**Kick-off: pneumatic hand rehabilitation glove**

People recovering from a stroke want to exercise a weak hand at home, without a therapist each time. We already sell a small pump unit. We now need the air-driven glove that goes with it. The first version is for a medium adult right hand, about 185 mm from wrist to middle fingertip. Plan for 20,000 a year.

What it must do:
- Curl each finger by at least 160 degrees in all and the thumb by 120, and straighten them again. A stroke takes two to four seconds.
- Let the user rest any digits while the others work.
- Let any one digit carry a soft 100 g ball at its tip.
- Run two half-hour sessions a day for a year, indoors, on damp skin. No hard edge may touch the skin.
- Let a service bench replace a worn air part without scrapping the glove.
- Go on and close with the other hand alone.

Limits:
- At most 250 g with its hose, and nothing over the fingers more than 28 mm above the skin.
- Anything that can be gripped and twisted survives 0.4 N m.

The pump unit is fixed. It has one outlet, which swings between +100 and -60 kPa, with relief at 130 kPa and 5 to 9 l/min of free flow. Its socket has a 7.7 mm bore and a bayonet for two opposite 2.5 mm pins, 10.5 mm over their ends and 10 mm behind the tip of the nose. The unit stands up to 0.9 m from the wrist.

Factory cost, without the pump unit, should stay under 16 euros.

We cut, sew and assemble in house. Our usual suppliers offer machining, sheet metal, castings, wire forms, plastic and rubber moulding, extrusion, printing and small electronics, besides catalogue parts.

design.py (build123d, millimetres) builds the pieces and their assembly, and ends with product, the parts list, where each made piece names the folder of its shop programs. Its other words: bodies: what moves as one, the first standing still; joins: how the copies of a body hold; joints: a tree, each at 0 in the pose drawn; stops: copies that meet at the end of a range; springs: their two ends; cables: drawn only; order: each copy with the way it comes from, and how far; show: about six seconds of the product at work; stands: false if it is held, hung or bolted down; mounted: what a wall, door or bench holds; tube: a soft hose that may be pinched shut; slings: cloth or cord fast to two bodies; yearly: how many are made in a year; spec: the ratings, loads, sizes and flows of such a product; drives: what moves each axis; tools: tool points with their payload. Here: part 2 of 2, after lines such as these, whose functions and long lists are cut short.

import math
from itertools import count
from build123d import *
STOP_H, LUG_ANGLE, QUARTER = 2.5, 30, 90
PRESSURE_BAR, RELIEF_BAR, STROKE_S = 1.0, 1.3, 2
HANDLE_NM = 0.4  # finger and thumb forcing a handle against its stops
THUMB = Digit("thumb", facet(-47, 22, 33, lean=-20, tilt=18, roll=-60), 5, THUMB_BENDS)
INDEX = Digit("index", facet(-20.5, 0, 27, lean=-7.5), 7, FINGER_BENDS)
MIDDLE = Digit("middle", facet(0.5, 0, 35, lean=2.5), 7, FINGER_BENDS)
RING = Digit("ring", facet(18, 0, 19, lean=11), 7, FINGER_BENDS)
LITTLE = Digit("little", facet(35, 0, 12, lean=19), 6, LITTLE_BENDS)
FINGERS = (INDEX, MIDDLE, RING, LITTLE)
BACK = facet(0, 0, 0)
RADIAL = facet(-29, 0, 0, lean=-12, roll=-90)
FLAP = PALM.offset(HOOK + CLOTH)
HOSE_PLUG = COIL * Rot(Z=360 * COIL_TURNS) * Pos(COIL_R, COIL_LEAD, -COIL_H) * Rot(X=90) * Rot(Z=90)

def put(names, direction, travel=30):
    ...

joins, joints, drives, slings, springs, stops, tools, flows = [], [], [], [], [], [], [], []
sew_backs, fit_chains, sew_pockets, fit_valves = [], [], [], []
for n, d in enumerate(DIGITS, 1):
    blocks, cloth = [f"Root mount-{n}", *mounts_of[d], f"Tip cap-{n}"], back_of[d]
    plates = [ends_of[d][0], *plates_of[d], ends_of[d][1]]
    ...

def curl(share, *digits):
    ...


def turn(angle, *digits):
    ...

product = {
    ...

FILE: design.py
    "order": [
        {"put": ["Wrap-1"]},
        put("Cuff patch-1", (0, 0, -1), 45),
        put("Wrist patch-1", RADIAL.z_dir), put("Wrist strap-1", (0, 0, -1), 60),
        put("Finger panel-1", BACK.z_dir), put("Thumb wrap-1", (-1, 0, 1)), put("Thumb panel-1", THUMB.plane.z_dir),
        *sew_backs, *sew_pockets,
        put("Strap patch-1", FLAP.z_dir), put("Web strap-1", (-1, 1, 1)), put("Label-1", FLAP.z_dir),
        *fit_chains, *fit_valves,
        put("Manifold-1", (0, 0, -1)), put("Hose-1", (1, 0, 0)),
        {"group": "plug", "steps": [{"put": ["Hose plug-1"]}, put("O-ring-1", -Plane(HOSE_PLUG).z_dir, 10)]}, put("@plug", -Plane(HOSE_PLUG).z_dir),
    ],
    "show": [
        {"move": turn(QUARTER, THUMB), "seconds": 0.4},
        {"move": curl(0.9, *FINGERS), "seconds": 1.8},
        {"move": curl(0, *FINGERS), "seconds": 1.2},
        {"move": turn(0, THUMB) | turn(QUARTER, MIDDLE, RING, LITTLE), "seconds": 0.4},
        {"move": curl(0.42, INDEX) | curl(0.35, THUMB), "seconds": 1.4},
        {"move": curl(0, INDEX, THUMB), "seconds": 1},
        {"move": turn(0, RING, LITTLE) | turn(QUARTER, INDEX), "seconds": 0.4},
        {"move": curl(0.8, RING, LITTLE) | curl(0.9, THUMB), "seconds": 1.4},
        {"move": curl(0, THUMB, RING, LITTLE), "seconds": 1},
        {"move": turn(0, INDEX, MIDDLE), "seconds": 0.4},
    ],
    "stands": False,
    "mounted": ["Wrap-1"],  # no wall or bench holds it, but the wearer's hand
    "spec": {
        "grams": 200,  # an estimate
        "flows": flows,
        "loads": [
            *({"in": piece, "bar": RELIEF_BAR} for piece in ("Manifold-1", "Valve body-2", "Root mount-2", "Tip cap-2", "Bellows-9")),
            {"joint": "index valve", "newton_metres": HANDLE_NM},
        ],
    },
}
